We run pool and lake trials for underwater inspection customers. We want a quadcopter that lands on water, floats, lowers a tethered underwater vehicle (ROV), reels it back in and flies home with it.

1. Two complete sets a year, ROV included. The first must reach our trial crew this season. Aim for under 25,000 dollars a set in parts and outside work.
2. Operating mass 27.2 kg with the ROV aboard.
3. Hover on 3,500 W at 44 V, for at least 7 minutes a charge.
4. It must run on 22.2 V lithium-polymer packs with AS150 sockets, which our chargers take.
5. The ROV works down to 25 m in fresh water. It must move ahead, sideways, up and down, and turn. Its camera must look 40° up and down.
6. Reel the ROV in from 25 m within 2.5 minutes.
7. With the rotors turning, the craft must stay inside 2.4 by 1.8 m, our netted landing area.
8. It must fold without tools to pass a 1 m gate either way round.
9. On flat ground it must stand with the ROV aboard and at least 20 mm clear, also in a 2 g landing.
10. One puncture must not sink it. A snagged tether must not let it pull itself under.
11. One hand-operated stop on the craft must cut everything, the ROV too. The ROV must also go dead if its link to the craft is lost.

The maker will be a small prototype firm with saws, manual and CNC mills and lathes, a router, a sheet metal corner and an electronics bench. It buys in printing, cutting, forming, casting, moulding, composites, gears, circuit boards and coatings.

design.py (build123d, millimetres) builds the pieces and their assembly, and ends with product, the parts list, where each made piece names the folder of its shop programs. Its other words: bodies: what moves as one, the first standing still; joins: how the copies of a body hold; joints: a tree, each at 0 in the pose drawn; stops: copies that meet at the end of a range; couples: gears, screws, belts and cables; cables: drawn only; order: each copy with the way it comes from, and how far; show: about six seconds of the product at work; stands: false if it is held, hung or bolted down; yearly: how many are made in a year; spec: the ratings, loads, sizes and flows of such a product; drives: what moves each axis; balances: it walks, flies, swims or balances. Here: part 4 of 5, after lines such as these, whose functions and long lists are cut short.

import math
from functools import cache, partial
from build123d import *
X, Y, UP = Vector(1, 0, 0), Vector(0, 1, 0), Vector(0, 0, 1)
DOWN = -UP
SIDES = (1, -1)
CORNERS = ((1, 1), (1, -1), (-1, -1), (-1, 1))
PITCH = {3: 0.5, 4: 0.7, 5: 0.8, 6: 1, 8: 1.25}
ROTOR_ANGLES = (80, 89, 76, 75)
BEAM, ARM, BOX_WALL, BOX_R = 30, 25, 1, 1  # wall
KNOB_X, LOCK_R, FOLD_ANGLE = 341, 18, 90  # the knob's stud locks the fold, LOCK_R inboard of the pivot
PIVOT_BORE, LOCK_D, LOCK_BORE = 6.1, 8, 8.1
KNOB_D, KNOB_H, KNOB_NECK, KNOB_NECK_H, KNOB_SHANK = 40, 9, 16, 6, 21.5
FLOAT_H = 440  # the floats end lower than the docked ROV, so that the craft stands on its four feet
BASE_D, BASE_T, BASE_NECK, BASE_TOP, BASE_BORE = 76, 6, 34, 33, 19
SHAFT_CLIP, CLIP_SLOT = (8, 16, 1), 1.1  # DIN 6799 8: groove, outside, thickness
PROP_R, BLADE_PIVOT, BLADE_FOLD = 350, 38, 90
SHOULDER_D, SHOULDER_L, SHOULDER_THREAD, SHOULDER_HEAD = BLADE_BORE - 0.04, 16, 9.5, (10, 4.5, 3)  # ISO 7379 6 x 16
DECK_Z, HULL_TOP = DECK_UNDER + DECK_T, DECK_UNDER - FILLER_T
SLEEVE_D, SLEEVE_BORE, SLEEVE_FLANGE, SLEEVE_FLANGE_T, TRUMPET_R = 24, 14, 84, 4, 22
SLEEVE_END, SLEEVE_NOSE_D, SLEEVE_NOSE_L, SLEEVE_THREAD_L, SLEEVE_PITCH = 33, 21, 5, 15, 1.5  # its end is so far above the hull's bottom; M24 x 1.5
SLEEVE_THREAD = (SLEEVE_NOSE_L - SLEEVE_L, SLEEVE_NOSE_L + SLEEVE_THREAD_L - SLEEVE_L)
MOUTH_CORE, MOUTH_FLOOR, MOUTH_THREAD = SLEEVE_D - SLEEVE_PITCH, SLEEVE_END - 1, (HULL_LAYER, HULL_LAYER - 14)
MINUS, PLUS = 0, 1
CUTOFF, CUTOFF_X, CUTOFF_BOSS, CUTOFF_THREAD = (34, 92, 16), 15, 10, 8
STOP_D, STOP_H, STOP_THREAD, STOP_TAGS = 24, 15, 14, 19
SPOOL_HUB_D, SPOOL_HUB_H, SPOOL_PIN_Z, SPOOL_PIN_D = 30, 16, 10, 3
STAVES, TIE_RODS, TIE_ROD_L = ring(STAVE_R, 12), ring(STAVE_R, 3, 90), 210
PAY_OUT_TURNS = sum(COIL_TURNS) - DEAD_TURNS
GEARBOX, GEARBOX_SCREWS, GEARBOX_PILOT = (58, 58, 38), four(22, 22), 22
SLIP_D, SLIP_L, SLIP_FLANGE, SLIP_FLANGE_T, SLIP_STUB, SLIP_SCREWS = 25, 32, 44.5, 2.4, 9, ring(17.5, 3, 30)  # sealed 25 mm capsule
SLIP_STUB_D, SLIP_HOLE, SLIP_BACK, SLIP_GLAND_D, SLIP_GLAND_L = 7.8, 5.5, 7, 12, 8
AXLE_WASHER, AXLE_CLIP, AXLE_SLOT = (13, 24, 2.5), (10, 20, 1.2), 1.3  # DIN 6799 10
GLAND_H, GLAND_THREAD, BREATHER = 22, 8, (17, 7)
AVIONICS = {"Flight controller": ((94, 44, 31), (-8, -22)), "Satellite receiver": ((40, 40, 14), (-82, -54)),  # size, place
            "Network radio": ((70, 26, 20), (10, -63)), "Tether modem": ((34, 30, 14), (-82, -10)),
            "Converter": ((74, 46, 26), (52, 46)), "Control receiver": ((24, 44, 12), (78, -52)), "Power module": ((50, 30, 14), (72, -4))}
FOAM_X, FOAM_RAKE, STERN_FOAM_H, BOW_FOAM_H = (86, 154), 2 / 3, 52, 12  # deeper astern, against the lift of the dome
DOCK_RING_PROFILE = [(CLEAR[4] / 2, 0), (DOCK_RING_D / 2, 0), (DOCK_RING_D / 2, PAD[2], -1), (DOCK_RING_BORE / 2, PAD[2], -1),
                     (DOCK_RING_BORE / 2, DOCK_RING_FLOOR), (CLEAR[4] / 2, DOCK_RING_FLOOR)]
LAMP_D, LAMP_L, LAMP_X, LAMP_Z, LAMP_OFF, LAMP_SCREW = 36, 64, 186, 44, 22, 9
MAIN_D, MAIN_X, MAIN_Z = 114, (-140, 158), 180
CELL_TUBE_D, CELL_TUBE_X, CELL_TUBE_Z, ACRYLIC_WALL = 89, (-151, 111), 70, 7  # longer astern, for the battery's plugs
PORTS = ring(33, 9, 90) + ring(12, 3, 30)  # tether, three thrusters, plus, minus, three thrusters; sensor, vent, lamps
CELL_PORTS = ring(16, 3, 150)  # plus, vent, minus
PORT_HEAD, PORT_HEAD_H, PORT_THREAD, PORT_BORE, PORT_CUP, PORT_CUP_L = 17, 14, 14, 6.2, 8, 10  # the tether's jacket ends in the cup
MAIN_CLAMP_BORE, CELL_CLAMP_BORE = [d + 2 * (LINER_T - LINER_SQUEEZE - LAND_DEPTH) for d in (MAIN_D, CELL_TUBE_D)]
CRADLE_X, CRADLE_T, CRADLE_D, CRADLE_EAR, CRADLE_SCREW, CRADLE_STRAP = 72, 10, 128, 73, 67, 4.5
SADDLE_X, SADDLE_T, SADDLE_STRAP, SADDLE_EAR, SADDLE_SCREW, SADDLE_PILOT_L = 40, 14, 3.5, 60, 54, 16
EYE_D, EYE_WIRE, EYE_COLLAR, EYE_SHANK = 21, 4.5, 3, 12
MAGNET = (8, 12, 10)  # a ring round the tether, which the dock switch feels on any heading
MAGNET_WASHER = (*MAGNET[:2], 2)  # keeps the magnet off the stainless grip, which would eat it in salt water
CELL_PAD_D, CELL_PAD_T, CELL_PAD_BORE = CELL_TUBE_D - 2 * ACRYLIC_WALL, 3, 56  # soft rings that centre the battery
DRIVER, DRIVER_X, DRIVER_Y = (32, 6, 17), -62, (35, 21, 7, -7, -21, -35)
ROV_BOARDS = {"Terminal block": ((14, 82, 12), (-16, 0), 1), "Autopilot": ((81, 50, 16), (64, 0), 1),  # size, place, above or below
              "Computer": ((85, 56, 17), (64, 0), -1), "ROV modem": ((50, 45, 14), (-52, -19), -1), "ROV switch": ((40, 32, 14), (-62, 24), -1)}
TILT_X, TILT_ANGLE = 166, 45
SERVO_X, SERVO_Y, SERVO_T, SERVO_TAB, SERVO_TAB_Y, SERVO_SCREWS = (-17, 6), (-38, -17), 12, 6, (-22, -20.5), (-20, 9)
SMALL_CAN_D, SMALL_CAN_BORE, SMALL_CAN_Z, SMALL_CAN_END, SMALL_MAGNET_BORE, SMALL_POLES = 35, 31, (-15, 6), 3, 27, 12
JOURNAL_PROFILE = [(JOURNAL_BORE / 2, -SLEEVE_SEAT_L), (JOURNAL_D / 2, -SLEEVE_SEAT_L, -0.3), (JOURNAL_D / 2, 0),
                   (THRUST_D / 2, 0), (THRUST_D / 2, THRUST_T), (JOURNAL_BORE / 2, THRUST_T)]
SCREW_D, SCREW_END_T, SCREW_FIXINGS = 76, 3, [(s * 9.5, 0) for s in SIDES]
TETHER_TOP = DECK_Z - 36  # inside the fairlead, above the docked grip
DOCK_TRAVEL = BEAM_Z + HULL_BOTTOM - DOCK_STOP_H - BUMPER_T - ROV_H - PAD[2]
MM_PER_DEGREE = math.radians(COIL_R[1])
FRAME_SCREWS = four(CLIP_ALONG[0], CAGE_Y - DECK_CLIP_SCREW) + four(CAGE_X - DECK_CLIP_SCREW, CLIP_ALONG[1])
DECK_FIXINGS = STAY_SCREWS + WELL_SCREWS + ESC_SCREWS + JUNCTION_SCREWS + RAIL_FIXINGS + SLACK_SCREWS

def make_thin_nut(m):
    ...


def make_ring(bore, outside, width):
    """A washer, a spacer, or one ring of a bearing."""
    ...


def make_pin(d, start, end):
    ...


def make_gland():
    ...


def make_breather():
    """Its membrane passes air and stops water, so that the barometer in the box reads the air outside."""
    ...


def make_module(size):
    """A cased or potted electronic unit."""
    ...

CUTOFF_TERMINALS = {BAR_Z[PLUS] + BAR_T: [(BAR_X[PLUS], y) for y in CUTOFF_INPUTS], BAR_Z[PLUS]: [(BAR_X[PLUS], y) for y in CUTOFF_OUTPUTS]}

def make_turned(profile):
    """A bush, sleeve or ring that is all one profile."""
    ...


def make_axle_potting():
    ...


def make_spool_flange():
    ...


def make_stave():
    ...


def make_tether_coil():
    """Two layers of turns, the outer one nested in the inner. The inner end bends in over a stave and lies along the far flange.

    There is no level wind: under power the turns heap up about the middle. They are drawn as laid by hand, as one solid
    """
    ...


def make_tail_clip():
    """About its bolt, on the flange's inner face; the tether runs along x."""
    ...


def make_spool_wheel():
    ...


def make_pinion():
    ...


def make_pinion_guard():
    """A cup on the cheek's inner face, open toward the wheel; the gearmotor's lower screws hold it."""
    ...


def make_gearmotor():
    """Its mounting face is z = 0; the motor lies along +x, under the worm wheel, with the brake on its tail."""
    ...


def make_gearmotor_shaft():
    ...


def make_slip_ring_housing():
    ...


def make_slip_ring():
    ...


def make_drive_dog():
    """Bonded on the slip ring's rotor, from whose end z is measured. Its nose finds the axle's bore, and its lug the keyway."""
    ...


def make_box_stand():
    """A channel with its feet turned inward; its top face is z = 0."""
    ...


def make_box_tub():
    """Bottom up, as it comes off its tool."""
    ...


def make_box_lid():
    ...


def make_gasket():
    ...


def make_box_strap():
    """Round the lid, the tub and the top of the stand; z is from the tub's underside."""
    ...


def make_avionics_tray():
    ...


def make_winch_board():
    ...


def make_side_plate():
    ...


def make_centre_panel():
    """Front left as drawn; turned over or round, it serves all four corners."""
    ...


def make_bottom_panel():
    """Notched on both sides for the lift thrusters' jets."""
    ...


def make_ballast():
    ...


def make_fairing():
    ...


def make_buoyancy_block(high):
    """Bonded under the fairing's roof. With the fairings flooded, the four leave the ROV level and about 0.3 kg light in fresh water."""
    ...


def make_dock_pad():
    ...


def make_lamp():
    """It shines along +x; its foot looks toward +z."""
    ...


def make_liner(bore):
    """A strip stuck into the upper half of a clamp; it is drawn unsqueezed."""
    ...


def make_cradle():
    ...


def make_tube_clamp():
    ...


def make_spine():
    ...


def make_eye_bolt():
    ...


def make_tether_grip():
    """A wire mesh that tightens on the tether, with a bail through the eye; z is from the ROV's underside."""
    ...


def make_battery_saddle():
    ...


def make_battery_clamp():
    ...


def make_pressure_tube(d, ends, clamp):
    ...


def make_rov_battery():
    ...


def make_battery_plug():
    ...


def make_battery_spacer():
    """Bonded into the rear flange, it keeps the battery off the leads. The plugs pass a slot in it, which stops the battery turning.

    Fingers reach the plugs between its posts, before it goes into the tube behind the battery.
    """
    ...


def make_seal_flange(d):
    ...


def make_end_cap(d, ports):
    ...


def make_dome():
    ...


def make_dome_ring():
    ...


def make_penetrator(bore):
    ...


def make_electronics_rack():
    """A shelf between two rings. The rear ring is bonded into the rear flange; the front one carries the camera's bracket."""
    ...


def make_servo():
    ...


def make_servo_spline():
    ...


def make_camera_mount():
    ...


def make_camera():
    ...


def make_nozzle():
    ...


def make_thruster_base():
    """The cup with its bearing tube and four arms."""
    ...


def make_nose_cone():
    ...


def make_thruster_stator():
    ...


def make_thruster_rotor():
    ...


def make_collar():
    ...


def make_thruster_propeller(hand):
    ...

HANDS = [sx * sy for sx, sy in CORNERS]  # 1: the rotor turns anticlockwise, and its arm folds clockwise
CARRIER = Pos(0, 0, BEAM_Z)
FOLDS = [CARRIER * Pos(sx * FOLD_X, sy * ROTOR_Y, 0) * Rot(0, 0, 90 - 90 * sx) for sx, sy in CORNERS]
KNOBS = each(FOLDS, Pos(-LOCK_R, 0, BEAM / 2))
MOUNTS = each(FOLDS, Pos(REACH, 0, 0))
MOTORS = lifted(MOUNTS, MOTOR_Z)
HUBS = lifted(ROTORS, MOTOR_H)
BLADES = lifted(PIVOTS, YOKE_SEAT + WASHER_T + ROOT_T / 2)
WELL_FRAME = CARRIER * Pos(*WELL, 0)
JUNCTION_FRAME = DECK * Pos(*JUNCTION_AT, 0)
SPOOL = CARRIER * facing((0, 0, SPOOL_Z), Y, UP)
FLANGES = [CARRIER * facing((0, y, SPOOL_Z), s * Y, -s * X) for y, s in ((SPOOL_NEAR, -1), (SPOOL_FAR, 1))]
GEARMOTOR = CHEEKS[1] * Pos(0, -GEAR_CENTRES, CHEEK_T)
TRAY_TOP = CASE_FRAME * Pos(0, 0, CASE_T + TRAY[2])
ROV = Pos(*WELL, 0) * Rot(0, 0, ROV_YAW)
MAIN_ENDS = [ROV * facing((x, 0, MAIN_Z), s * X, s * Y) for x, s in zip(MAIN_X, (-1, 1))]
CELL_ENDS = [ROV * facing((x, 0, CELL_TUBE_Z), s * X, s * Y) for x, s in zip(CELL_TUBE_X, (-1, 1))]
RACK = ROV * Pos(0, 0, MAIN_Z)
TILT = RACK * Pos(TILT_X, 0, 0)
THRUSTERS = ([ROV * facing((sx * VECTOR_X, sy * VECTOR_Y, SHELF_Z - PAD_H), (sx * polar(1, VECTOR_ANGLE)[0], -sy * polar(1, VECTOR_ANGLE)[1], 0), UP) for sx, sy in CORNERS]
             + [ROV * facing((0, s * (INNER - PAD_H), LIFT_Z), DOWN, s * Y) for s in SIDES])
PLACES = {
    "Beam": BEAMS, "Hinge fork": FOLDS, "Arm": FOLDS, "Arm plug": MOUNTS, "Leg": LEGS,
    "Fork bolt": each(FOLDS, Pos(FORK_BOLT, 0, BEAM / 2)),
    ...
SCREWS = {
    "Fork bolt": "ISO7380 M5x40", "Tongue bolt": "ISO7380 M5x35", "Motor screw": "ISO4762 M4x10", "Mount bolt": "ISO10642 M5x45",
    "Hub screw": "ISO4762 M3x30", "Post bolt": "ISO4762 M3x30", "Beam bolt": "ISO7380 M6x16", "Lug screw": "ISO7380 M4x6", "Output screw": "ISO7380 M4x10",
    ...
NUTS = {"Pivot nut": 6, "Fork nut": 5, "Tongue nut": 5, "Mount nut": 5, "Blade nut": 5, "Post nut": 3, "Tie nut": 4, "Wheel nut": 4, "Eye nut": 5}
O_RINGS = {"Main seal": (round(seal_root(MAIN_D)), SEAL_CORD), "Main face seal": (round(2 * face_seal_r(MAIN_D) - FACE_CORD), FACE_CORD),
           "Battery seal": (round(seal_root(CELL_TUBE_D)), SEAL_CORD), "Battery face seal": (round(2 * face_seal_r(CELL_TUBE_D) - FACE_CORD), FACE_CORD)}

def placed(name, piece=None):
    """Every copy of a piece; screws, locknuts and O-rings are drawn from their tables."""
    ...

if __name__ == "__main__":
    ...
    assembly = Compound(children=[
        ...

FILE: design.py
        *placed("Spool flange", make_spool_flange()),  # Spool flange
        *placed("Stave", make_stave()),  # Stave
        *placed("Tie rod", make_pin(4, -TIE_ROD_L, 0)),  # Tie rod
        *placed("Tie nut"),  # Tie nut
        *placed("Tether coil", make_tether_coil()),  # Tether coil
        *placed("End magnet", make_ring(*MAGNET)),  # End magnet
        *placed("Tail clip", make_tail_clip()),  # Tail clip
        *placed("Axle potting", make_axle_potting()),  # Axle potting
        *placed("Spool wheel", make_spool_wheel()),  # Spool wheel
        *placed("Wheel bolt"),  # Wheel bolt
        *placed("Wheel nut"),  # Wheel nut
        *placed("Gearmotor", make_gearmotor()),  # Gearmotor
        *placed("Gearmotor shaft", make_gearmotor_shaft()),  # Gearmotor shaft
        *placed("Gearmotor screw"),  # Gearmotor screw
        *placed("Pinion guard", make_pinion_guard()),  # Pinion guard
        *placed("Guard screw"),  # Guard screw
        *placed("Pinion", make_pinion()),  # Pinion
        *placed("Pinion screw"),  # Pinion screw
        *placed("Slip ring housing", make_slip_ring_housing()),  # Slip ring housing
        *placed("Housing screw"),  # Housing screw
        *placed("Slip ring", make_slip_ring()),  # Slip ring
        *placed("Slip ring rotor", make_pin(SLIP_STUB_D, -SLIP_L - SLIP_STUB, -SLIP_L / 2)),  # Slip ring rotor
        *placed("Drive dog", make_drive_dog()),  # Drive dog
        *placed("Slip ring screw"),  # Slip ring screw
        *placed("Box stand", make_box_stand()),  # Box stand
        *placed("Box tub", make_box_tub()),  # Box tub
        *placed("Box lid", make_box_lid()),  # Box lid
        *placed("Gasket", make_gasket()),  # Gasket
        *placed("Box strap", make_box_strap()),  # Box strap
        *placed("Gland", make_gland()),  # Gland
        *placed("Breather", make_breather()),  # Breather
        *placed("Gland nut", make_thin_nut(12)),  # Gland nut
        *placed("Avionics tray", make_avionics_tray()),  # Avionics tray
        *placed("Flight controller", make_module(AVIONICS["Flight controller"][0])),  # Flight controller
        *placed("Satellite receiver", make_module(AVIONICS["Satellite receiver"][0])),  # Satellite receiver
        *placed("Network radio", make_module(AVIONICS["Network radio"][0])),  # Network radio
        *placed("Tether modem", make_module(AVIONICS["Tether modem"][0])),  # Tether modem
        *placed("Converter", make_module(AVIONICS["Converter"][0])),  # Converter
        *placed("Control receiver", make_module(AVIONICS["Control receiver"][0])),  # Control receiver
        *placed("Power module", make_module(AVIONICS["Power module"][0])),  # Power module
        *placed("Winch board", make_winch_board()),  # Winch board
        *placed("Board screw"),  # Board screw
        *placed("Side plate", make_side_plate()),  # Side plate
        *placed("Frame screw"),  # Frame screw
        *placed("Centre panel", make_centre_panel()),  # Centre panel
        *placed("Bottom panel", make_bottom_panel()),  # Bottom panel
        *placed("Ballast", make_ballast()),  # Ballast
        *placed("Ballast screw"),  # Ballast screw
        *placed("Fairing", make_fairing()),  # Fairing
        *placed("Bow block", make_buoyancy_block(BOW_FOAM_H)),  # Bow block
        *placed("Buoyancy block", make_buoyancy_block(STERN_FOAM_H)),  # Buoyancy block
        *placed("Fairing screw"),  # Fairing screw
        *placed("Dock pad", make_dock_pad()),  # Dock pad
        *placed("Pad screw"),  # Pad screw
        *placed("Dock ring", make_turned(DOCK_RING_PROFILE)),  # Dock ring
        *placed("Ring screw"),  # Ring screw
        *placed("Lamp", make_lamp()),  # Lamp
        *placed("Lamp screw"),  # Lamp screw
        *placed("Cradle", make_cradle()),  # Cradle
        *placed("Tube clamp", make_tube_clamp()),  # Tube clamp
        *placed("Cradle liner", make_liner(MAIN_CLAMP_BORE)),  # Cradle liner
        *placed("Clamp liner", make_liner(MAIN_CLAMP_BORE)),  # Clamp liner
        *placed("Cradle screw"),  # Cradle screw
        *placed("Clamp screw"),  # Clamp screw
        *placed("Spine", make_spine()),  # Spine
        *placed("Spine screw"),  # Spine screw
        *placed("Eye bolt", make_eye_bolt()),  # Eye bolt
        *placed("Eye nut"),  # Eye nut
        *placed("Tether grip", make_tether_grip()),  # Tether grip
        *placed("Magnet washer", make_ring(*MAGNET_WASHER)),  # Magnet washer
        *placed("Dock magnet", make_ring(*MAGNET)),  # Dock magnet
        *placed("Battery saddle", make_battery_saddle()),  # Battery saddle
        *placed("Battery clamp", make_battery_clamp()),  # Battery clamp
        *placed("Saddle liner", make_liner(CELL_CLAMP_BORE)),  # Saddle liner
        *placed("Battery clamp liner", make_liner(CELL_CLAMP_BORE)),  # Battery clamp liner
        *placed("Saddle screw"),  # Saddle screw
        *placed("Battery clamp screw"),  # Battery clamp screw
        *placed("Main tube", make_pressure_tube(MAIN_D, MAIN_X, CRADLE_X)),  # Main tube
        *placed("Main flange", make_seal_flange(MAIN_D)),  # Main flange
        *placed("Main seal"),  # Main seal
        *placed("Main face seal"),  # Main face seal
        *placed("Rear cap", make_end_cap(MAIN_D, PORTS)),  # Rear cap
        *placed("Dome", make_dome()),  # Dome
        *placed("Dome ring", make_dome_ring()),  # Dome ring
        *placed("Main cap screw"),  # Main cap screw
        *placed("Battery tube", make_pressure_tube(CELL_TUBE_D, CELL_TUBE_X, SADDLE_X)),  # Battery tube
        *placed("Battery flange", make_seal_flange(CELL_TUBE_D)),  # Battery flange
        *placed("Battery seal"),  # Battery seal
        *placed("Battery face seal"),  # Battery face seal
        *placed("Battery port cap", make_end_cap(CELL_TUBE_D, CELL_PORTS)),  # Battery port cap
        *placed("Battery blank cap", make_end_cap(CELL_TUBE_D, [])),  # Battery blank cap
        *placed("Battery cap screw"),  # Battery cap screw
        *placed("ROV battery", make_rov_battery()),  # ROV battery
        *placed("Battery plug", make_battery_plug()),  # Battery plug
        *placed("Battery spacer", make_battery_spacer()),  # Battery spacer
        *placed("Battery pad", make_ring(CELL_PAD_BORE, CELL_PAD_D, CELL_PAD_T)),  # Battery pad
        *placed("Penetrator", make_penetrator(PORT_BORE)),  # Penetrator
        *placed("Depth sensor", make_penetrator(0)),  # Depth sensor
        *placed("Vent plug", make_penetrator(0)),  # Vent plug
        *placed("Port nut", make_thin_nut(10)),  # Port nut
        *placed("Electronics rack", make_electronics_rack()),  # Electronics rack
        *placed("Thruster driver", make_module(DRIVER)),  # Thruster driver
        *placed("Terminal block", make_module(ROV_BOARDS["Terminal block"][0])),  # Terminal block
        *placed("Autopilot", make_module(ROV_BOARDS["Autopilot"][0])),  # Autopilot
        *placed("Computer", make_module(ROV_BOARDS["Computer"][0])),  # Computer
        *placed("ROV modem", make_module(ROV_BOARDS["ROV modem"][0])),  # ROV modem
        *placed("ROV switch", make_module(ROV_BOARDS["ROV switch"][0])),  # ROV switch
        *placed("Tilt servo", make_servo()),  # Tilt servo
        *placed("Servo shaft", make_servo_spline()),  # Servo shaft
        *placed("Camera mount", make_camera_mount()),  # Camera mount
        *placed("Camera", make_camera()),  # Camera
        *placed("Servo screw"),  # Servo screw
        *placed("Horn screw"),  # Horn screw
        *placed("Nozzle", make_nozzle()),  # Nozzle
        *placed("Thruster base", make_thruster_base()),  # Thruster base
        *placed("Nose cone", make_nose_cone()),  # Nose cone
        *placed("Thruster stator", make_thruster_stator()),  # Thruster stator
        *placed("Thruster rotor", make_thruster_rotor()),  # Thruster rotor
        *placed("Right propeller", make_thruster_propeller(1)),  # Right propeller
        *placed("Left propeller", make_thruster_propeller(-1)),  # Left propeller
        *placed("Sleeve bearing", make_turned(JOURNAL_PROFILE)),  # Sleeve bearing
        *placed("Shaft collar", make_collar()),  # Shaft collar
        *placed("Collar screw"),  # Collar screw
        *placed("Propeller screw"),  # Propeller screw
        *placed("Nose screw"),  # Nose screw
        *placed("Nozzle screw"),  # Nozzle screw
        *placed("Vector screw"),  # Vector screw
        *placed("Lift screw"),  # Lift screw
    ])


# ---- The product
def copies(name, unit=0, units=1):
    """The names of a piece's copies in one of several like units."""
    count = len(PLACES[name]) // units
    return [f"{name}-{unit * count + k + 1}" for k in range(count)]


def copies_of(names, unit=0, units=1):
    return [copy for name in names for copy in copies(name, unit, units)]


def point(frame, at=(0, 0, 0)):
    return [round(v, 3) for v in (frame * Pos(*at)).position]


def heading(frame, way=UP):
    return [round(v, 6) for v in (frame * Pos(*way)).position - frame.position]


def made(name, material, finish, **more):
    return {name: {"folder": name.lower().replace(" ", "_"), "material": material, "finish": finish, **more}}


def bought(name, what, material, finish, grams, **more):
    return {name: {"bought": what, "material": material, "finish": finish, "grams": grams, **more}}


def thread(male, d, pitch, start, end, at=((0, 0),)):
    return [{"male": male, "d": d, "pitch": pitch, "from": [x, y, start], "to": [x, y, end]} for x, y in at]


ALU, SHEET, STAINLESS, ACETAL = "aluminium 6061-T6", "aluminium 5052-H32", "stainless steel 316", "acetal (POM)"
SILVER, BLACK_ALU, BLACK, WHITE, IVORY, FOAM = "aluminium", "black anodised", "black plastic", "white plastic", "#f0dcd0 plastic", "black foam"
FLIGHT_MOTOR = "frameless outrunner motor 7215, 135 rpm/V, 44 V 2600 W"
THRUSTER_MOTOR = "flooded outrunner motor, potted, 16 V 350 W"
WINCH_DRIVE = "worm gear motor 24 V 90 W, 3800 rpm, 1 ohm, 0.047 N m/A, 60:1 self-locking, sealed, with Hall encoder and spring-applied brake 24 V 6 W"
SLIP_CAPSULE, SERVO = "sealed capsule slip ring 25 mm, IP67, with shaft seal and cable gland, 6 ways 2 A", "micro servo 5 V 0.2 N m"
RING_MAGNET, LINER = "ring magnet 12 x 8 x 10, neodymium, epoxy-coated", "self-adhesive strip 10 x 3, solid EPDM 40 Shore A, cut to length"
PORT_THREADS = thread(True, 10, 1.5, 0, -PORT_THREAD)

PIECES = {
    **made("Beam", ALU, SILVER), **made("Arm", ALU, SILVER), **made("Hinge fork", ALU, SILVER), **made("Hinge tongue", ALU, SILVER),
    **made("Arm plug", "PA12", BLACK), **made("Motor plate", ALU, SILVER), **made("Leg socket", "PA12", BLACK), **made("Leg", "aluminium 7075-T6", BLACK_ALU),
    **made("Crush sleeve", ALU, SILVER), **made("Plus bar", "copper", "tin"), **made("Drive dog", "PA12", IVORY),
    **made("Float", "foam", FOAM), **made("Float plug", "foam", FOAM), **made("Float pin", "ABS", WHITE), **made("Foot", "PA12", BLACK),
    **made("Motor base", ALU, SILVER), **made("Motor bell", ALU, SILVER), **made("Motor shaft", STAINLESS, "stainless steel"),
    **made("Blade yoke", ALU, SILVER), **made("Blade plate", ALU, SILVER),
    **made("Cage corner", "PA12", BLACK), **made("Post", ALU, BLACK_ALU), **made("Beam stub", ALU, SILVER),
    **made("Long tube", ALU, BLACK_ALU), **made("Cross tube", ALU, BLACK_ALU), **made("Rail spacer", ALU, SILVER), **made("Pack pad", "foam", FOAM),
    **made("Deck", ALU, BLACK_ALU), **made("Hull filler", "foam", FOAM), **made("Hull layer", "foam", FOAM), **made("Hull stay", SHEET, BLACK_ALU),
    **made("Fairlead", ACETAL, BLACK, threads=thread(True, SLEEVE_D, SLEEVE_PITCH, *SLEEVE_THREAD)),
    **made("Fairlead mouth", ACETAL, BLACK, threads=thread(False, SLEEVE_D, SLEEVE_PITCH, *MOUTH_THREAD)), **made("Bumper", "foam", FOAM),
    **made("Junction box", "PA12", BLACK), **made("Junction lid", "PA12", BLACK), **made("Junction seal", "foam", FOAM), **made("Bus bar", "copper", "tin"),
    **made("Rail", ALU, SILVER), **made("Near cheek", SHEET, SILVER), **made("Drive cheek", SHEET, SILVER), **made("Axle bush", ACETAL, BLACK),
    **made("Axle", ALU, SILVER), **made("Spool flange", "PA12", IVORY), **made("Stave", ALU, SILVER),
    **made("Spool wheel", ALU, SILVER), **made("Pinion", STAINLESS, "stainless steel"), **made("Pinion guard", "PA12", BLACK),
    **made("Slip ring housing", "PA12", IVORY),
    **made("Box stand", SHEET, BLACK_ALU), **made("Box tub", "PETG", "clear"), **made("Box lid", "PETG", "#e9e2ea plastic"),
    **made("Gasket", "foam", "white foam"), **made("Avionics tray", "PA12", WHITE), **made("Winch board", "FR4", "green"),
    **made("Side plate", "HDPE", BLACK), **made("Centre panel", "HDPE", BLACK), **made("Bottom panel", "HDPE", BLACK),
    **made("Ballast", STAINLESS, "stainless steel"), **made("Fairing", "PA12", "#2f7fd6 plastic"), **made("Buoyancy block", "foam", "yellow foam"),
    **made("Bow block", "foam", "yellow foam"), **made("Dock pad", ACETAL, WHITE), **made("Dock ring", ACETAL, WHITE), **made("Cradle", ALU, BLACK_ALU), **made("Tube clamp", ALU, BLACK_ALU),
    **made("Spine", ALU, BLACK_ALU), **made("Battery saddle", "PA12", BLACK), **made("Battery clamp", "PA12", BLACK),
    **made("Main tube", "acrylic", "clear"), **made("Main flange", ALU, BLACK_ALU), **made("Rear cap", ALU, BLACK_ALU), **made("Dome ring", ALU, BLACK_ALU),
    **made("Battery tube", "acrylic", "clear"), **made("Battery flange", ALU, BLACK_ALU), **made("Battery pad", "foam", FOAM),
    **made("Battery port cap", ALU, BLACK_ALU), **made("Battery blank cap", ALU, BLACK_ALU),
    **made("Electronics rack", "PA12", BLACK), **made("Camera mount", "PA12", BLACK),
    **made("Nozzle", "PA12", BLACK), **made("Thruster base", "PA12", BLACK), **made("Nose cone", "PA12", BLACK),
    **made("Right propeller", "PA12", "dark blue plastic"), **made("Left propeller", "PA12", "dark blue plastic"),
    **made("Sleeve bearing", ACETAL, WHITE), **made("Shaft collar", STAINLESS, "stainless steel"),
    **made("Lower hull layer", "foam", FOAM), **made("Dock stop", "foam", FOAM), **made("Battery spacer", "PA12", BLACK),

    **{name: {"bought": size, "finish": "stainless steel"} for name, size in SCREWS.items()},
    **{name: {"bought": f"ISO10511 M{m}", "finish": "stainless steel"} for name, m in NUTS.items()},
    **{name: {"bought": f"ORING {bore}x{cord}", "material": "rubber NBR"} for name, (bore, cord) in O_RINGS.items()},
    "Bearing outer ring": {"bought": "BEARING 6900", "finish": "stainless steel"}, "Bearing inner ring": {"bought": "BEARING 6900", "finish": "stainless steel"},
    "Retaining ring": {"bought": f"DIN6799 {SHAFT_CLIP[0]}", "finish": "stainless steel"},
    "Axle clip": {"bought": f"DIN6799 {AXLE_CLIP[0]}", "finish": "stainless steel"}, "Axle washer": {"bought": "NYLON M12"},
    "Axle pin": {"bought": f"ISO2338 {SPOOL_PIN_D}x{SPOOL_HUB_D}", "finish": "stainless steel"}, "Tie rod": {"bought": f"ROD M4x{TIE_ROD_L}", "finish": "stainless steel"},
    "Clinch nut": {"bought": "CLINCH M4", "finish": "stainless steel"},
    "Gland": {"bought": "GLAND M12"}, "Gland nut": {"bought": "ISO4035 M12x1.5", "finish": "stainless steel"}, "Port nut": {"bought": "ISO4035 M10", "finish": "stainless steel"},
    "Button nut": {"bought": "ISO4035 M12x1.5", "finish": "stainless steel"},

    **bought("Knob", "knurled knob 40 mm with part-threaded stainless stud M8x30 and locking patch", "PA6", BLACK, 26,
             threads=thread(True, LOCK_D, PITCH[LOCK_D], -KNOB_SHANK, -BEAM)),
    **bought("Blade washer", "nylon thrust washer 6.4 x 20 x 1", "PA6", WHITE, 0.3),
    **bought("Blade bolt", "shoulder screw to ISO 7379, 6 x 16, M5", "stainless steel", "stainless steel", 7,
             threads=thread(True, 5, PITCH[5], -SHOULDER_L, -SHOULDER_L - SHOULDER_THREAD)),
    **bought("Mount washer", "large washer to ISO 7093, 5.3 x 15 x 1.2", "stainless steel", "stainless steel", 1.5),
    **bought("Fuse holder", "two-way fuse block with minus bus and blade fuses 58 V, 10 A and 2 A", "PA6", BLACK, 16),
    **bought("Lug", "crimp ring lug M4, tinned", "copper", "tin", 2),
    **bought("Breather", "membrane breather M12 x 1.5, IP68", "PA6", BLACK, 3, threads=thread(True, 12, 1.5, 0, -GLAND_THREAD)),
    **bought("Dock magnet", RING_MAGNET, "steel", BLACK, 5), **bought("End magnet", RING_MAGNET, "steel", BLACK, 5),
    **bought("Magnet washer", "nylon insulating washer 8 x 12 x 2", "PA6", BLACK, 0.15),
    **bought("Tail clip", "rubber-lined P-clip for 7 to 8 mm cable, 12 wide, M4", "aluminium", SILVER, 2),
    **bought("Axle potting", "neutral-cure silicone potting compound, poured", "silicone", "black rubber", 1.5),
    **bought("Cradle liner", LINER, "rubber EPDM", "black rubber", 6), **bought("Clamp liner", LINER, "rubber EPDM", "black rubber", 6),
    **bought("Saddle liner", LINER, "rubber EPDM", "black rubber", 5), **bought("Battery clamp liner", LINER, "rubber EPDM", "black rubber", 5),
    **bought("Tether grip", "wire mesh cable grip for 6 to 9 mm, single eye", "stainless steel", "stainless steel", 12),
    **bought("Stop button", "sealed mushroom stop button, latching, 60 V 1 A", "PA6", "red plastic", 14, threads=thread(True, 12, 1.5, 0, -STOP_THREAD)),
    **bought("Arm tie", "cable tie 4.8 x 160", "PA6", BLACK, 1, flexible=True), **bought("Beam tie", "cable tie 4.8 x 200", "PA6", BLACK, 1, flexible=True),
    **bought("Deck clip", "one-hole pipe clip 15 mm", "aluminium", BLACK_ALU, 2), **bought("Tube plug", "ribbed plug for tube 15 x 1", "HDPE", BLACK, 1),
    **bought("Grommet", "membrane grommet for leads to 6 mm, for an 8 mm hole in 2 mm", "rubber EPDM", "black rubber", 0.3),
    **bought("Motor stator", FLIGHT_MOTOR, "copper", "copper", 250), **bought("Magnet can", FLIGHT_MOTOR, "steel", "blackened steel", 120),
    **bought("Blade anticlockwise", "folding propeller blade 27.5 x 8.9 in, carbon, anticlockwise", "carbon fibre", "#4a4348 plastic", 50),
    **bought("Blade clockwise", "folding propeller blade 27.5 x 8.9 in, carbon, clockwise", "carbon fibre", "#4a4348 plastic", 50),
    **bought("Dock switch", "sealed reed switch 12 x 40, 24 V 0.5 A", "PA6", BLACK, 8),
    **bought("Slack switch", "sealed limit switch with sprung bar lever, 0.5 N, IP67, 24 V 0.5 A, with a socket that passes a second switch through", "PA6", BLACK, 20),
    **bought("Flight pack", "lithium-polymer battery 22.2 V 9 Ah 25C, sealed, with protection, thermistor and two AS150 sockets, 150 A continuous", "ABS", BLACK, 1160),
    **bought("Pack strap", "hook-and-loop strap 38 mm", "fabric", "black fabric", 10, flexible=True),
    **bought("Speed controller", "brushless speed controller 60 V 80 A, potted", "aluminium", BLACK_ALU, 110),
    **bought("Main switch", "solid-state anti-spark switch 60 V 300 A with fuse, current and voltage sensors and M4 terminals", "aluminium", BLACK_ALU, 100,
             threads=[one for top, at in CUTOFF_TERMINALS.items() for one in thread(False, 4, PITCH[4], top, top - CUTOFF_THREAD, at)]),
    **bought("Tether coil", "neutrally buoyant tether cable 7.6 mm, four pairs, 35 m", "TPU", "#f2cf1d plastic", 1450),
    **bought("Gearmotor", WINCH_DRIVE, "aluminium", "dark grey paint", 1050, threads=thread(False, 4, PITCH[4], 0, 10, GEARBOX_SCREWS)),
    **bought("Gearmotor shaft", WINCH_DRIVE, "stainless steel", "stainless steel", 24),
    **bought("Slip ring", SLIP_CAPSULE, "aluminium", BLACK_ALU, 43), **bought("Slip ring rotor", SLIP_CAPSULE, "ABS", BLACK, 2),
    **bought("Box strap", "webbing strap 20 mm with cam buckle", "fabric", "black fabric", 20, flexible=True),
    **bought("Flight controller", "flight controller 5 V 3 W with inertial sensors and barometer", "ABS", BLACK, 75),
    **bought("Satellite receiver", "satellite receiver with compass 5 V 0.3 W", "ABS", BLACK, 22),
    **bought("Network radio", "network radio 2.4 GHz 12 V 4 W", "aluminium", SILVER, 45),
    **bought("Tether modem", "two-wire Ethernet modem 12 V 2.5 W", "FR4", "blue plastic", 16),
    **bought("Converter", "DC converter 44 V to 24 V 200 W with constant-current limit, potted", "aluminium", SILVER, 160),
    **bought("Power module", "avionics power module 60 V to 5 V 3 A and 12 V 2 A, short-circuit proof, with a second 12 V output that is live only under a servo pulse", "aluminium", BLACK_ALU, 35),
    **bought("Control receiver", "radio control receiver 5 V 0.5 W with kill channel", "ABS", BLACK, 14),

    **bought("Lamp", "subsea LED lamp 16 V 15 W with foot, thermal cut-back and a driver that a servo pulse dims, dark without it", "aluminium", BLACK_ALU, 100,
             threads=thread(False, 4, PITCH[4], LAMP_OFF, LAMP_OFF - 8, [(s * LAMP_SCREW, 0) for s in SIDES])),
    **bought("Eye bolt", "eye bolt M5", "stainless steel", "stainless steel", 13, threads=thread(True, 5, PITCH[5], 0, -EYE_SHANK)),
    **bought("Dome", "optical dome port 4 in", "acrylic", "clear", 56),
    **bought("ROV battery", "lithium-ion battery 14.8 V 18 Ah 160 A, sixteen 21700 cells, with protection, fuse, thermistor and two AS150 sockets", "PVC", "blue plastic", 1200),
    **bought("Battery plug", "AS150 plug, 7 mm, 150 A continuous, for 8 AWG", "PA6", BLACK, 10),
    **bought("Penetrator", "cable penetrator M10 with O-ring", "aluminium", BLACK_ALU, 8, threads=PORT_THREADS),
    **bought("Depth sensor", "depth sensor 30 bar 3.3 V, M10 with O-ring", "aluminium", "red anodised", 11, threads=PORT_THREADS),
    **bought("Vent plug", "vent plug M10 with O-ring", "aluminium", "red anodised", 11, threads=PORT_THREADS),
    **bought("Thruster driver", "reversing brushless speed controller 16 V 30 A", "FR4", "blue plastic", 8),
    **bought("Terminal block", "two-pole terminal block 160 A with fused branches and 5 V 6 A regulator", "PA6", BLACK, 50),
    **bought("ROV switch", "solid-state switch 30 V 200 A with isolated 12 V enable input", "aluminium", BLACK_ALU, 35),
    **bought("Autopilot", "autopilot 5 V 2 W with inertial sensors", "ABS", BLACK, 40),
    **bought("Computer", "single-board computer 5 V 5 W", "FR4", "green plastic", 50),
    **bought("ROV modem", "two-wire Ethernet modem 16 V 2.5 W", "FR4", "blue plastic", 24),
    **bought("Tilt servo", SERVO, "ABS", BLACK, 9), **bought("Servo shaft", SERVO, ACETAL, WHITE, 1),
    **bought("Camera", "low-light board camera 5 V 1 W", "FR4", BLACK, 13),
    **bought("Thruster stator", THRUSTER_MOTOR, "copper", "copper", 32),
    **bought("Thruster rotor", THRUSTER_MOTOR, "stainless steel", "blackened steel", 62,
             threads=thread(False, 3, PITCH[3], SMALL_CAN_Z[0], SMALL_CAN_Z[0] + SMALL_CAN_END, SCREW_FIXINGS)),
}

# Bodies
ARM_PIECES = ["Arm", "Hinge tongue", "Tongue bolt", "Tongue nut", "Arm tie", "Arm plug", "Motor plate", "Motor screw", "Leg socket", "Mount bolt",
              "Crush sleeve", "Mount washer", "Mount nut", "Leg", "Float", "Float plug", "Float pin", "Foot", "Motor base", "Motor stator", "Bearing outer ring"]
ROTOR_PIECES = ["Motor bell", "Magnet can", "Motor shaft", "Bearing inner ring", "Retaining ring", "Blade yoke", "Blade plate", "Hub screw",
                "Blade washer", "Blade bolt", "Blade nut"]
SPOOL_PIECES = ["Axle", "Axle pin", "Spool flange", "Stave", "Tie rod", "Tie nut", "Tether coil", "Spool wheel", "Wheel bolt", "Wheel nut",
                "End magnet", "Tail clip", "Axle potting", "Axle washer", "Axle clip", "Slip ring rotor", "Drive dog"]
IMPELLER_PIECES = ["Thruster rotor", "Propeller screw", "Shaft collar", "Collar screw"]
CAMERA_PIECES = ["Servo shaft", "Camera mount", "Horn screw", "Camera"]
BLADE_NAMES, PROPELLER_NAMES = ("Blade anticlockwise", "Blade clockwise"), ("Right propeller", "Left propeller")
FOAM_NAMES = ("Bow block", "Buoyancy block")
LINED = {"Cradle liner": "Cradle", "Clamp liner": "Tube clamp", "Saddle liner": "Battery saddle", "Battery clamp liner": "Battery clamp"}
BLADE_COPIES = [copy for k in range(4) for copy in copies(BLADE_NAMES[k % 2], k // 2, 2)]
PROPELLER_COPIES = [f"{PROPELLER_NAMES[k % 2]}-{k // 2 + 1}" for k in range(6)]
ROV_PIECES = [name for name in list(PLACES)[list(PLACES).index("Side plate"):] if name not in (*IMPELLER_PIECES, *CAMERA_PIECES, *PROPELLER_NAMES)]
BODIES = {
    "carrier": ["Deck-1"],
    **{f"arm {k + 1}": copies_of(ARM_PIECES, k, 4) for k in range(4)},
    **{f"lock {k + 1}": [f"Knob-{k + 1}"] for k in range(4)},
    **{f"rotor {k + 1}": copies_of(ROTOR_PIECES, k, 4) for k in range(4)},
    **{f"blade {k + 1}": [copy] for k, copy in enumerate(BLADE_COPIES)},
    "spool": copies_of(SPOOL_PIECES), "pinion": ["Pinion-1", "Pinion screw-1", "Gearmotor shaft-1"],
    "rov": copies_of(ROV_PIECES), "camera": copies_of(CAMERA_PIECES),
    **{f"thruster {k + 1}": copies_of(IMPELLER_PIECES, k, 6) + [PROPELLER_COPIES[k]] for k in range(6)},
}


def joined(first, second, how):
    """Joins each copy of one piece to its own copy of the other."""
    a, b = copies(first), copies(second)
    count = max(len(a), len(b))
    return [[a[k * len(a) // count], b[k * len(b) // count], how] for k in range(count)]


def cage_tube_at(kind, corner, level):
    """The Cross or Long tube that meets a corner of the cage, at the lower (0) or upper (1) level."""
    return f"{kind} tube-{2 * level + SIDES.index(CORNERS[corner][kind == 'Long']) + 1}"


JOINS = [
    *joined("Leg", "Leg socket", "glue"), *joined("Foot", "Leg", "glue"), *joined("Float pin", "Leg", "glue"),
    *joined("Float plug", "Leg", "glue"), *joined("Float", "Float plug", "glue"),  # with marine polyurethane adhesive sealant
    *joined("Arm tie", "Arm", "tie"), *joined("Beam tie", "Beam", "tie"),
    *joined("Motor stator", "Motor base", "glue"), *joined("Bearing outer ring", "Motor base", "press"),
    *joined("Bearing inner ring", "Motor shaft", "press"),  # a push fit between the shoulder and the retaining ring
    *joined("Motor shaft", "Motor bell", "press"), *joined("Magnet can", "Motor bell", "glue"), *joined("Retaining ring", "Motor shaft", "snap"),
    *[[f"Cage corner-{4 * level + k + 1}", cage_tube_at(kind, k, level), "glue"] for level in (0, 1) for k in range(4) for kind in ("Cross", "Long")],
    *[[f"Beam stub-{k + 1}", cage_tube_at("Cross", k, 1), "glue"] for k in range(4)],
    *[[f"Tube plug-{k + 1}", cage_tube_at("Cross", k, 0), "press"] for k in range(4)],
    *[[f"Deck clip-{k + 1}", cage_tube_at(("Long", "Cross")[k // 4], k % 4, 0), "clamp"] for k in range(8)],
    *[[nut, holder, "press"] for nut, holder in zip(copies("Clinch nut"), copies("Deck clip") + ["Deck-1"] * len(DECK_FIXINGS))],
    *joined("Pack pad", "Deck", "glue"), *joined("Grommet", "Junction box", "snap"),
    ["Hull filler-1", "Deck-1", "glue"], ["Hull layer-1", "Hull filler-1", "glue"], ["Lower hull layer-1", "Hull layer-1", "glue"],
    ["Dock stop-1", "Lower hull layer-1", "glue"], ["Bumper-1", "Dock stop-1", "glue"], *joined("Hull stay", "Hull layer", "glue"),
    *joined("Pack strap", "Flight pack", "tie"), *joined("Pack strap", "Deck", "tie"),  # closed by hook and loop
    ["Junction seal-1", "Junction lid-1", "glue"],
    ["Axle bush-1", "Near cheek-1", "press"], ["Axle bush-2", "Drive cheek-1", "press"], ["Axle pin-1", "Axle-1", "press"],
    *joined("Axle clip", "Axle", "snap"), ["Drive dog-1", "Slip ring rotor-1", "glue"], ["Axle potting-1", "Axle-1", "glue"],
    *joined("Tail clip", "Tether coil", "clamp"), ["End magnet-1", "Tether coil-1", "glue"],
    *joined("Box strap", "Box lid", "tie"), *joined("Box strap", "Box stand", "tie"), *joined("Box strap", "Box tub", "tie"),  # cam buckles
    ["Gasket-1", "Box lid-1", "glue"], ["Avionics tray-1", "Box tub-1", "glue"],
    # Electronic units sit on self-adhesive interlocking pads, and pull off to be changed; the pads are not drawn
    ["Main switch-1", "Junction box-1", "glue"], ["Fuse holder-1", "Main switch-1", "glue"], *[[f"{name}-1", "Avionics tray-1", "glue"] for name in AVIONICS],
    *[[copy, "Electronics rack-1", "glue"] for copy in copies_of(["Thruster driver", *ROV_BOARDS])], ["Camera-1", "Camera mount-1", "glue"],
    *[[foam, fairing, "glue"] for foam, fairing in zip(copies_of(FOAM_NAMES), copies("Fairing"))],
    ["Magnet washer-1", "Tether grip-1", "glue"], ["Dock magnet-1", "Magnet washer-1", "glue"], ["Tether grip-1", "Eye bolt-1", "linked"],
    *[join for liner, half in LINED.items() for join in joined(liner, half, "glue")],
    *joined("Main tube", "Clamp liner", "clamp"), *joined("Battery tube", "Battery clamp liner", "clamp"),
    # The flanges are held by their squeezed O-rings and by the water, and pull out once the vent plug is open
    *joined("Main seal", "Main flange", "press"), *joined("Main seal", "Main tube", "press"),
    *joined("Battery seal", "Battery flange", "press"), *joined("Battery seal", "Battery tube", "press"),
    ["Electronics rack-1", "Main flange-1", "glue"], *joined("Battery pad", "ROV battery", "glue"),
    ["Battery spacer-1", "Battery flange-1", "glue"], *joined("Battery plug", "ROV battery", "press"),
    *joined("Thruster stator", "Thruster base", "glue"), *joined("Sleeve bearing", "Thruster base", "press"),
]


def hinge(name, parent, moves, frame, axis=UP, **more):
    return {"name": name, "type": "hinge", "on": parent, "moves": moves, "at": point(frame), "axis": heading(frame, axis), **more}


DOCKED, PAID_OUT = -DOCK_TRAVEL / MM_PER_DEGREE, 360 * PAY_OUT_TURNS
# Before the arms fold, each yoke is turned across its arm, and both its blades are folded back toward the hinge
BLADES_STOWED = {**{f"rotor {k + 1}": hand * (90 - angle) for k, (hand, angle) in enumerate(zip(HANDS, ROTOR_ANGLES))},
                 **{f"blade {2 * k + n}": way * sx * BLADE_FOLD for k, (sx, _) in enumerate(CORNERS) for n, way in ((1, 1), (2, -1))}}
UNLOCKED = 360 * (BEAM + 2) / PITCH[LOCK_D]  # it leaves its thread after six and a half turns, and is lifted the rest
JOINTS = [
    *[{**hinge(f"lock {k + 1}", "carrier", f"lock {k + 1}", KNOBS[k], range=[0, UNLOCKED]), "type": "screw", "pitch": PITCH[LOCK_D], "comes_out": True}
      for k in range(4)],
    *[hinge(f"fold {k + 1}", "carrier", f"arm {k + 1}", FOLDS[k], -HANDS[k] * UP, range=[0, FOLD_ANGLE], after={f"lock {k + 1}": UNLOCKED, **BLADES_STOWED},
            holds_by=[f"Hinge fork-{k + 1}", f"Hinge tongue-{k + 1}"]) for k in range(4)],
    *[hinge(f"rotor {k + 1}", f"arm {k + 1}", f"rotor {k + 1}", MOTORS[k] * Pos(0, 0, BASE_TOP / 2), HANDS[k] * UP) for k in range(4)],
    *[hinge(f"blade {k + 1}", f"rotor {k // 2 + 1}", f"blade {k + 1}", BLADES[k], range=[-BLADE_FOLD, BLADE_FOLD],
            holds_by=[f"Blade washer-{2 * k + 2}", BLADE_COPIES[k]]) for k in range(8)],
    hinge("spool", "carrier", "spool", SPOOL, DOWN, range=[DOCKED, PAID_OUT]),
    hinge("pinion", "carrier", "pinion", GEARMOTOR, DOWN),
    # The ROV moves every way under its thrusters
    {"name": "dive", "type": "cord", "on": "carrier", "moves": "rov", "at": point(WELL_FRAME, (0, 0, TETHER_TOP)), "axis": [0, 0, -1],
     "range": [-DOCK_TRAVEL, PAID_OUT * MM_PER_DEGREE]},
    *[hinge(f"thruster {k + 1}", "rov", f"thruster {k + 1}", THRUSTERS[k]) for k in range(6)],
    hinge("camera tilt", "rov", "camera", TILT * Pos(0, SERVO_Y[1], 0), Y, range=[-TILT_ANGLE, TILT_ANGLE]),
]
STOPS = [
    *[{"joint": f"lock {k + 1}", "at": 0, "between": [f"Knob-{k + 1}", f"Hinge fork-{k + 1}"]} for k in range(4)],
    *[{"joint": f"fold {k + 1}", "at": at, "between": [f"Hinge tongue-{k + 1}", f"Hinge fork-{k + 1}"]} for k in range(4) for at in (0, FOLD_ANGLE)],
    *[{"joint": f"blade {k + 1}", "at": s * BLADE_FOLD, "between": [BLADE_COPIES[k], f"Blade yoke-{k // 2 + 1}"]} for k in range(8) for s in SIDES],
    {"joint": "dive", "at": -DOCK_TRAVEL, "between": ["Dock pad-1", "Bumper-1"]},
]
# Winch: 60 x 0.45 in the worm and 4 x 0.95 in the spur pair multiply the motor's torque by 103. Its 90 W at 3800 rpm take 5.3 A and give 23 N m
# at 16 rpm; light, the spool makes 20 rpm. At the board's 7 A limit, less 0.5 A of idle current, 0.047 N m/A give 31 N m: 260 N on the neat coil, 210 N
# on the highest heap, and 175 N of that past the fairlead, against the drained ROV's 98 N. The motor's brake then holds it on the dock stop, to 1.8 g.
# That pull would sink the carrier on a snagged tether, so the board gives more than the rated current only while the dock switch is shut
# and the count of turns shows the dock.
DRIVES = [
    *[{"joint": f"rotor {k + 1}", "by": [f"Motor stator-{k + 1}", f"Magnet can-{k + 1}"], "rated": 2.3, "peak": 4.5, "speed": 4700 * 6} for k in range(4)],
    {"joint": "spool", "by": ["Gearmotor-1", "Gearmotor shaft-1"], "rated": 23, "peak": 31, "speed": 20 * 6, "brake": True},
    *[{"joint": f"thruster {k + 1}", "by": [f"Thruster stator-{k + 1}", f"Thruster rotor-{k + 1}"], "rated": 0.3, "peak": 0.5, "speed": 3500 * 6} for k in range(6)],
    {"joint": "camera tilt", "by": ["Tilt servo-1", "Servo shaft-1"], "rated": 0.08, "peak": 0.2, "speed": 300},
]


# Order of assembly
def put(name, way=UP, travel=60, unit=0, units=1, along=None, **more):
    """Steps that bring a piece's copies in from way, as seen by each copy; along names the unit's other part."""
    steps = {}
    for copy in copies(name, unit, units):
        number = int(copy.rpartition("-")[2])
        steps.setdefault(tuple(heading(PLACES[name][number - 1], way)), []).extend([copy] + ([f"{along}-{number}"] if along else []))
    return [{"put": names, "from": list(direction), "travel": travel, **more} for direction, names in steps.items()]


def first(copy):
    return [{"put": [copy]}]


def in_place(name, how, unit=0, units=1):
    return [{"put": copies(name, unit, units), "in_place": how}]


def group(name, steps, frame=None, way=UP, travel=100, **more):
    """Builds a group aside and brings it in from way, as seen in frame; without a frame it comes by the path given, or is the first thing there."""
    move = {"from": heading(frame, way), "travel": travel} if frame else more
    return [{"group": name, "steps": steps}, {"put": [f"@{name}"], **move}]


def frame_steps(level):
    """Two ends, each a long tube between corners, and the cross tubes that join them."""
    def end(*corners):
        return [*first(cage_tube_at("Long", corners[0], level)), *[step for k in corners for step in put("Cage corner", -X, 40, 4 * level + k, 8)]]
    return [*group(f"far end {level + 1}", end(0, 3)), *put("Cross tube", DOWN, 40, level, 2), *group(f"near end {level + 1}", end(1, 2), CARRIER, -Y, 40)]


def arm_steps(k):
    fit, n = partial(put, unit=k, units=4), k + 1
    rotor = [*first(f"Motor bell-{n}"), *fit("Motor shaft", UP, 60), *fit("Magnet can", DOWN, 40)]
    # A tube through the empty lower seat backs the upper bearing as the shaft goes in; the lower bearing follows, pushed on both its rings
    lower, upper = [put("Bearing outer ring", UP, 20, 2 * k + j, 8, along="Bearing inner ring") for j in (0, 1)]
    motor = [*first(f"Motor base-{n}"), *upper, *fit("Motor stator", UP, 50), *group(f"bell {n}", rotor, MOTORS[k], UP, 60), *lower, *fit("Retaining ring", -X)]
    top_plug, bottom_plug = [put("Float plug", DOWN, FLOAT_H + 20, 2 * k + j, 8) for j in (0, 1)]
    leg = [*first(f"Leg-{n}"), *fit("Float pin", UP, 80), *top_plug, *fit("Float", DOWN, FLOAT_H + 20), *bottom_plug, *fit("Foot", DOWN, 30),
           *fit("Leg socket", UP, 90)]
    arm = [*first(f"Arm-{n}"), *fit("Hinge tongue", -X), *fit("Tongue bolt"), *fit("Tongue nut"), *fit("Arm plug", X, 90),
           *group(f"leg {n}", leg, MOUNTS[k], DOWN, 40), *fit("Crush sleeve", DOWN, 40), *fit("Motor plate", UP, 20), *fit("Mount bolt"),
           *fit("Mount washer", UP, 20), *fit("Mount nut", UP, 20), *group(f"motor {n}", motor, MOUNTS[k], UP, 30), *fit("Motor screw", UP, 20),
           *in_place("Arm tie", "tied", k, 4)]
    return [*group(f"arm {n}", arm, FOLDS[k], X, 60), *fit("Pivot bolt"), *fit("Pivot nut"), *fit("Knob")]


def propeller_steps(k):
    fit, n = partial(put, unit=k, units=4), k + 1
    washers = [[f"Blade washer-{4 * k + j}", f"Blade washer-{4 * k + j + 2}"] for j in (1, 2)]
    down = {"from": [0, 0, 1], "travel": 30}
    propeller = [*first(f"Blade yoke-{n}"), {"put": washers[0], **down}, {"put": BLADE_COPIES[2 * k:2 * k + 2], **down}, {"put": washers[1], **down},
                 *fit("Blade plate"), *fit("Blade bolt"), *fit("Blade nut")]
    return [*group(f"propeller {n}", propeller, HUBS[k], UP, 40), *fit("Hub screw")]


def beam_steps(k):
    steps = first(f"Beam-{k + 1}")
    for corner in [c for c in range(4) if CORNERS[c][1] == SIDES[k]]:
        steps += [*put("Hinge fork", X, 90, corner, 4), *put("Fork bolt", UP, 60, corner, 4), *put("Fork nut", UP, 20, corner, 4)]
    return group(f"beam {k + 1}", steps + in_place("Beam tie", "tied", k, 2), CARRIER, SIDES[k] * Y, 40)


def winch_steps():
    wheel = [*first("Spool flange-2"), *put("Spool wheel"), *put("Wheel bolt"), *put("Tail clip", UP, 20), *put("Wheel nut")]
    pin = {"put": ["Axle pin-1"], "path": [[0, 0, 40], [0, -60, 0]]}
    spool = [*first("Axle-1"), *put("Spool flange", UP, 60, 0, 2), pin, *put("Stave", UP, 300), *group("wheel side", wheel, FLANGES[1], UP, 170),
             *put("Tie rod", UP, 230), *put("Tie nut"), *in_place("Tether coil", "wound"), {"put": ["End magnet-1"], "along": "Tether coil-1"},
             *in_place("Axle potting", "poured")]
    cheeks = [[*first(f"{name}-1"), *put("Axle bush", DOWN, 30, k, 2)] for k, name in enumerate(("Near cheek", "Drive cheek"))]
    return [*put("Slack switch", UP, 30), *put("Slack switch screw", UP, 20), *put("Rail", UP, 40), *put("Rail spacer", UP, 30), *put("Rail end screw", UP, 40),
            *group("drive cheek", cheeks[1], CARRIER, UP, 40), *put("Rail screw", UP, 40, 3, 4),
            *put("Gearmotor", UP, 40, along="Gearmotor shaft"), *put("Gearmotor screw", UP, 30), *put("Pinion", DOWN, 30), *put("Pinion screw", UP, 20),
            *put("Pinion guard", UP, 40), *put("Guard screw", UP, 30),
            *group("spool", spool, path=[[0, -125, 0], [0, 0, 320]]), *group("near cheek", cheeks[0], CARRIER, -Y, 40), *put("Rail screw", UP, 40, 2, 4),
            *put("Axle washer", UP, 100), *put("Axle clip", -X, 30), *put("Slip ring housing", UP, 100), *put("Housing screw", UP, 20),
            *group("slip ring", [{"put": ["Slip ring-1", "Slip ring rotor-1"]}, *put("Drive dog", DOWN, 20)], CARRIER, Y, 70), *put("Slip ring screw", UP, 20)]


def power_steps():
    lid = [*first("Junction lid-1"), *put("Junction seal", DOWN, 20), *put("Stop button", UP, 30), *put("Button nut", UP, 30)]
    box = [*first("Junction box-1"), *put("Grommet", UP, 20), *[step for name in ("Bus bar", "Bar screw", "Main switch", "Fuse holder", "Plus bar") for step in put(name)]]
    return [*put("Speed controller"), *group("junction", box, CARRIER, UP, 60), *put("Controller screw"), *put("Lug"), *put("Lug screw"), *put("Output screw"),
            *group("junction lid", lid, CARRIER, UP, 40), *put("Lid screw"), *put("Pack pad"), *put("Flight pack", UP, 90), *in_place("Pack strap", "threaded")]


def box_steps():
    lid = [*first("Box lid-1"), *put("Gasket", DOWN, 30)]
    box = [*first("Box tub-1"), *put("Gland", UP, 30), *put("Breather", UP, 30), *put("Gland nut", UP, 110), *put("Avionics tray", UP, 110),
           *[step for name in (*AVIONICS, "Winch board", "Board screw") for step in put(name, UP, 110)], *group("box lid", lid, CARRIER, UP, 40)]
    return [*put("Box stand", UP, 200), *put("Rail screw", UP, 40, 0, 2), *group("box", box, CARRIER, UP, 120),
            *in_place("Box strap", "tied")]


def thruster_steps(k):
    fit, n = partial(put, unit=k, units=6), k + 1
    pod = [*first(f"Thruster base-{n}"), *fit("Sleeve bearing", UP, 20), *fit("Thruster stator", DOWN, 40), *fit("Thruster rotor", DOWN, 50),
           *fit("Shaft collar", UP, 20), *fit("Collar screw", UP, 30), *put(PROPELLER_NAMES[k % 2], DOWN, 40, k // 2, 3), *fit("Propeller screw", UP, 20),
           *fit("Nose cone", UP, 20), *fit("Nose screw")]
    return [*first(f"Nozzle-{n}"), *group(f"pod {n}", pod, THRUSTERS[k], UP, 60), *fit("Nozzle screw", UP, 20)]


def flange_steps(tube, k, closure):
    """A flange with its three O-rings and the steps that close it."""
    return [*first(f"{tube} flange-{k + 1}"), *put(f"{tube} seal", DOWN, 30, k, 2), *put(f"{tube} face seal", UP, 20, k, 2), *closure,
            *put(f"{tube} cap screw", UP, 30, k, 2)]


def cap_steps(cap, fittings, nuts, frame):
    out, back = ({"from": heading(frame, way), "travel": 30} for way in (UP, DOWN))
    return group(cap.lower(), [*first(f"{cap}-1"), {"put": fittings, **out}, {"put": nuts, **back}], frame, UP, 30)


def main_tube_steps():
    cap = cap_steps("Rear cap", copies("Penetrator")[:-2] + ["Depth sensor-1", "Vent plug-1"], copies("Port nut")[:len(PORTS)], MAIN_ENDS[0])
    rack = [*first("Electronics rack-1"), *[step for name in ("Thruster driver", *ROV_BOARDS) for step in put(name)],
            *put("Tilt servo", Y, 80, along="Servo shaft"), *put("Servo screw", UP, 20), *put("Camera mount", Y, 40), *put("Horn screw", UP, 20),
            *put("Camera", X, 30)]
    return [*group("rear end", flange_steps("Main", 0, cap)), *group("rack", rack, ROV, X, 30), *put("Main tube", UP, 380),
            *group("dome end", flange_steps("Main", 1, [*put("Dome"), *put("Dome ring", UP, 70)]), ROV, X, 80)]


def battery_tube_steps():
    cap = cap_steps("Battery port cap", [*copies("Penetrator")[-2:], "Vent plug-2"], copies("Port nut")[len(PORTS):], CELL_ENDS[0])
    return [*first("Battery tube-1"), *group("blank end", flange_steps("Battery", 1, put("Battery blank cap")), ROV, X, 40),
            *group("padded battery", [*first("ROV battery-1"), *put("Battery pad", UP, 20), *put("Battery plug", UP, 30)], ROV, -X, 260),
            *group("port end", [*flange_steps("Battery", 0, cap), *put("Battery spacer", DOWN, 20)], ROV, -X, 80)]


def lined(liner, k):
    """One half of a clamp, and the strip that is stuck into it."""
    return [*first(f"{LINED[liner]}-{k + 1}"), *put(liner, -Y, 70, k, 2)]


def lined_halves(liner, travel):
    return [step for k in range(2) for step in group(f"{LINED[liner].lower()} {k + 1}", lined(liner, k), ROV, UP, travel)]


def rov_steps():
    def quarter(k):
        fit = partial(put, unit=k, units=4)
        fairing = [*first(f"Fairing-{k + 1}"), *put(FOAM_NAMES[k // 2], -Y, 80, k % 2, 2)]
        return [*first(f"Centre panel-{k + 1}"), *group(f"thruster {k + 1}", thruster_steps(k), ROV, DOWN, 30), *fit("Vector screw"),
                *group(f"fairing {k + 1}", fairing, ROV, UP, 30), *fit("Fairing screw", UP, 25)]

    def half(k):
        steps = lined("Cradle liner", k)
        for corner in (2 * k, 2 * k + 1):
            steps += [*group(f"quarter {corner + 1}", quarter(corner), ROV, CORNERS[corner][1] * Y, 60), *put("Cradle screw", UP, 25, corner, 4)]
        return steps

    def side(k):
        fit = partial(put, unit=k, units=2)
        return [*first(f"Side plate-{k + 1}"), *group(f"thruster {k + 5}", thruster_steps(k + 4), ROV, -SIDES[k] * Y, 30), *fit("Lift screw"),
                *fit("Lamp", DOWN, 30), *fit("Lamp screw")]

    keel = [*first("Bottom panel-1"), *lined_halves("Saddle liner", 30), *put("Saddle screw", UP, 30), *group("battery tube", battery_tube_steps(), ROV, UP, 80),
            *lined_halves("Battery clamp liner", 70), *put("Battery clamp screw", UP, 70), *put("Ballast"), *put("Ballast screw")]
    spine = [*first("Spine-1"), *put("Eye bolt"), *put("Eye nut"), *in_place("Tether grip", "threaded"), *put("Magnet washer"), *put("Dock magnet")]
    return [*group("keel", keel), *group("left side", side(0), ROV, Y, 130), *group("front half", half(0), ROV, UP, 200), *group("rear half", half(1), ROV, UP, 200),
            *put("Frame screw", UP, 40, 0, 2), *group("right side", side(1), ROV, -Y, 130), *put("Frame screw", UP, 40, 1, 2),
            *group("main tube", main_tube_steps(), ROV, UP, 160), *lined_halves("Clamp liner", 100), *put("Clamp screw", UP, 90),
            *group("spine", spine, ROV, UP, 40), *put("Spine screw"), *put("Dock pad"), *put("Pad screw"), *put("Dock ring"), *put("Ring screw")]


def deck_steps():
    nuts, below = copies("Clinch nut"), {"from": [0, 0, -1], "travel": 10}
    steps = group("deck", [*first("Deck-1"), {"put": nuts[len(FRAME_SCREWS):], **below}], CARRIER, UP, 60)
    for clip, nut in zip(copies("Deck clip"), nuts):
        steps += group(clip.lower(), [*first(clip), {"put": [nut], **below}], CARRIER, DOWN, 30)
    return steps + put("Deck screw")


def hull_steps():
    return [step for name, way in (("Hull filler", DOWN), ("Hull layer", UP), ("Lower hull layer", DOWN), ("Dock stop", DOWN), ("Bumper", DOWN)) for step in put(name, way)]


ORDER = [
    *group("lower frame", frame_steps(0)), *put("Tube plug", UP, 20), *deck_steps(), *hull_steps(),
    *put("Hull stay", UP, 80), *put("Stay screw"), *put("Fairlead", UP, 150), *put("Fairlead screw"), *put("Dock switch", DOWN, 100), *put("Fairlead mouth", DOWN),
    *put("Post"), *put("Post bolt", UP, 40, 0, 2), *put("Post nut", UP, 20, 0, 2), *winch_steps(), *power_steps(), *box_steps(),
    *group("upper frame", frame_steps(1), CARRIER, UP, 160), *put("Post bolt", UP, 40, 1, 2), *put("Post nut", UP, 20, 1, 2), *put("Beam stub", DOWN),
    *beam_steps(0), *beam_steps(1), *put("Beam bolt"), *[step for k in range(4) for step in arm_steps(k)],
    *group("rov", rov_steps(), ROV, X, 500), *[step for k in range(4) for step in propeller_steps(k)],
]


# Electrics
#   44 V (50.4 charged), 100 A in hover and 256 A peak: two strings of two flight packs, 8 AWG. Their AS150 plugs bear 150 A and carry 128 A at most.
#       Each string runs from the minus bar through minus to plus of both packs to an input of the main switch, which feeds the plus bar.
#       Outward and return leads lie together, for the compass.
#       The switch has its return from the fuse block, and reports current and voltage to the flight controller.
#       The stop button holds its enable loop; opening it cuts the rotors, the winch and, through the tether, the ROV.
#   Rotors 1 to 4: a speed controller each (60 V 80 A; 64 A peak), fed by two and feeding three 12 AWG leads; signal from the flight controller.
#   5 V, 3 A: power module, on a 2 A fuse of its own, to flight controller, satellite receiver and control receiver. They share no supply with the winch.
#   12 V, 2 A: power module, to network radio and tether modem, and from its switched output to the ROV's enable pair.
#       That output is live only under a pulse from the flight controller, which comes back in the lead that brings it 5 V.
#       The pulse ends 3 s after the ROV's last data. It starts only at the dock and at the pilot's command, with up to 60 s for the ROV's first data.
#   24 V, 8 A: converter, on a 10 A fuse, to the winch board alone.
#   Winch: MOSFET bridge on the winch board (fused 7.5 A); a comparator on the shunts' amplifiers chops the motor's 24 A of stall current
#       at 7 A while the dock switch is shut and the count of turns, which is kept with the power off, shows the dock.
#       Otherwise it chops at 5.3 A, as with a broken lead or with the end magnet at the switch.
#       The brake has its output, and holds whenever the bridge is off. The Hall encoder, the dock switch and the slack switch have their inputs;
#       the dock switch plugs into the slack switch, and one lead serves both. Winding in, the dock magnet homes the encoder on any heading
#       of the ROV. With the ROV under water and the motor run up, 4 A without that magnet is a snag: the controller brakes at once and pays back.
#       The spool pays out only while the tether holds the slack switch shut,
#       and stops when the end magnet reaches the dock switch, or after the count of turns if that comes first.
#   Tether: one pair for data and one for the enable, by modem, slip ring, axle, coil and fairlead to the ROV's modem and switch.
#   14.8 V, 160 A: fused ROV battery, an 8 AWG lead and penetrators for each pole, through the ROV switch to the terminal block;
#       six thruster drivers (30 A; 24 A peak, 144 A together), and fused branches to lamps and modem. Without the enable the ROV is dead.
#       A third core in the lamps' lead brings their drivers a dimming pulse from the autopilot, which sends none until the depth sensor is under water.
#   5 V, 6 A: regulator in the terminal block, to computer, autopilot, tilt servo, camera and depth sensor.
# Leads are crimped in their lugs and potted in their penetrators; all others end in keyed plugs, of which only the ROV battery's are drawn
def run(body, frame, *points):
    """Points of a cable's way; each is (x, y, z), or that and the direction there."""
    return [(body, Vector(point(frame, p[:3])), Vector(heading(frame, p[3])) if len(p) > 3 else None) for p in points]


def aimed(*runs):
    """The points of several runs, each with its direction."""
    nodes = [node for part in runs for node in part]
    for k, (body, here, way) in enumerate(nodes):
        if way is None:
            way = sum(((b[1] - a[1]).normalized() for a, b in zip(nodes[max(k - 1, 0):k + 1], nodes[max(k - 1, 0) + 1:k + 2])), Vector())
        yield body, here, way.normalized()


def beside(across, shift, *runs):
    """A way moved toward across, for leads that are laid side by side."""
    return [(body, here + (across - way * across.dot(way)).normalized() * shift, way) for body, here, way in aimed(*runs)]


def cable(d, finish, *runs):
    return {"d": d, "finish": finish, "through": [[body, [round(v, 3) for v in here], [round(v, 4) for v in way]] for body, here, way in aimed(*runs)]}


def arch(a, b, top):
    """From a socket that looks up, over, and down into another."""
    return (*a, UP), ((a[0] + b[0]) / 2, (a[1] + b[1]) / 2, top, (b[0] - a[0], b[1] - a[1], 0)), (*b, DOWN)


LEAD_BLACK, LEAD_RED, TETHER = "black rubber", "red rubber", "#f2cf1d plastic"
aboard, inboard = partial(run, "carrier", CARRIER), partial(run, "carrier", TRAY_TOP)
afloat, racked = partial(run, "rov", ROV), partial(run, "rov", RACK)
junction = partial(run, "carrier", JUNCTION_FRAME)
ESC_PLUG_Z, POLE_COLOURS, LEAD_GAP = DECK_Z + 14, {MINUS: LEAD_BLACK, PLUS: LEAD_RED}, 0.4
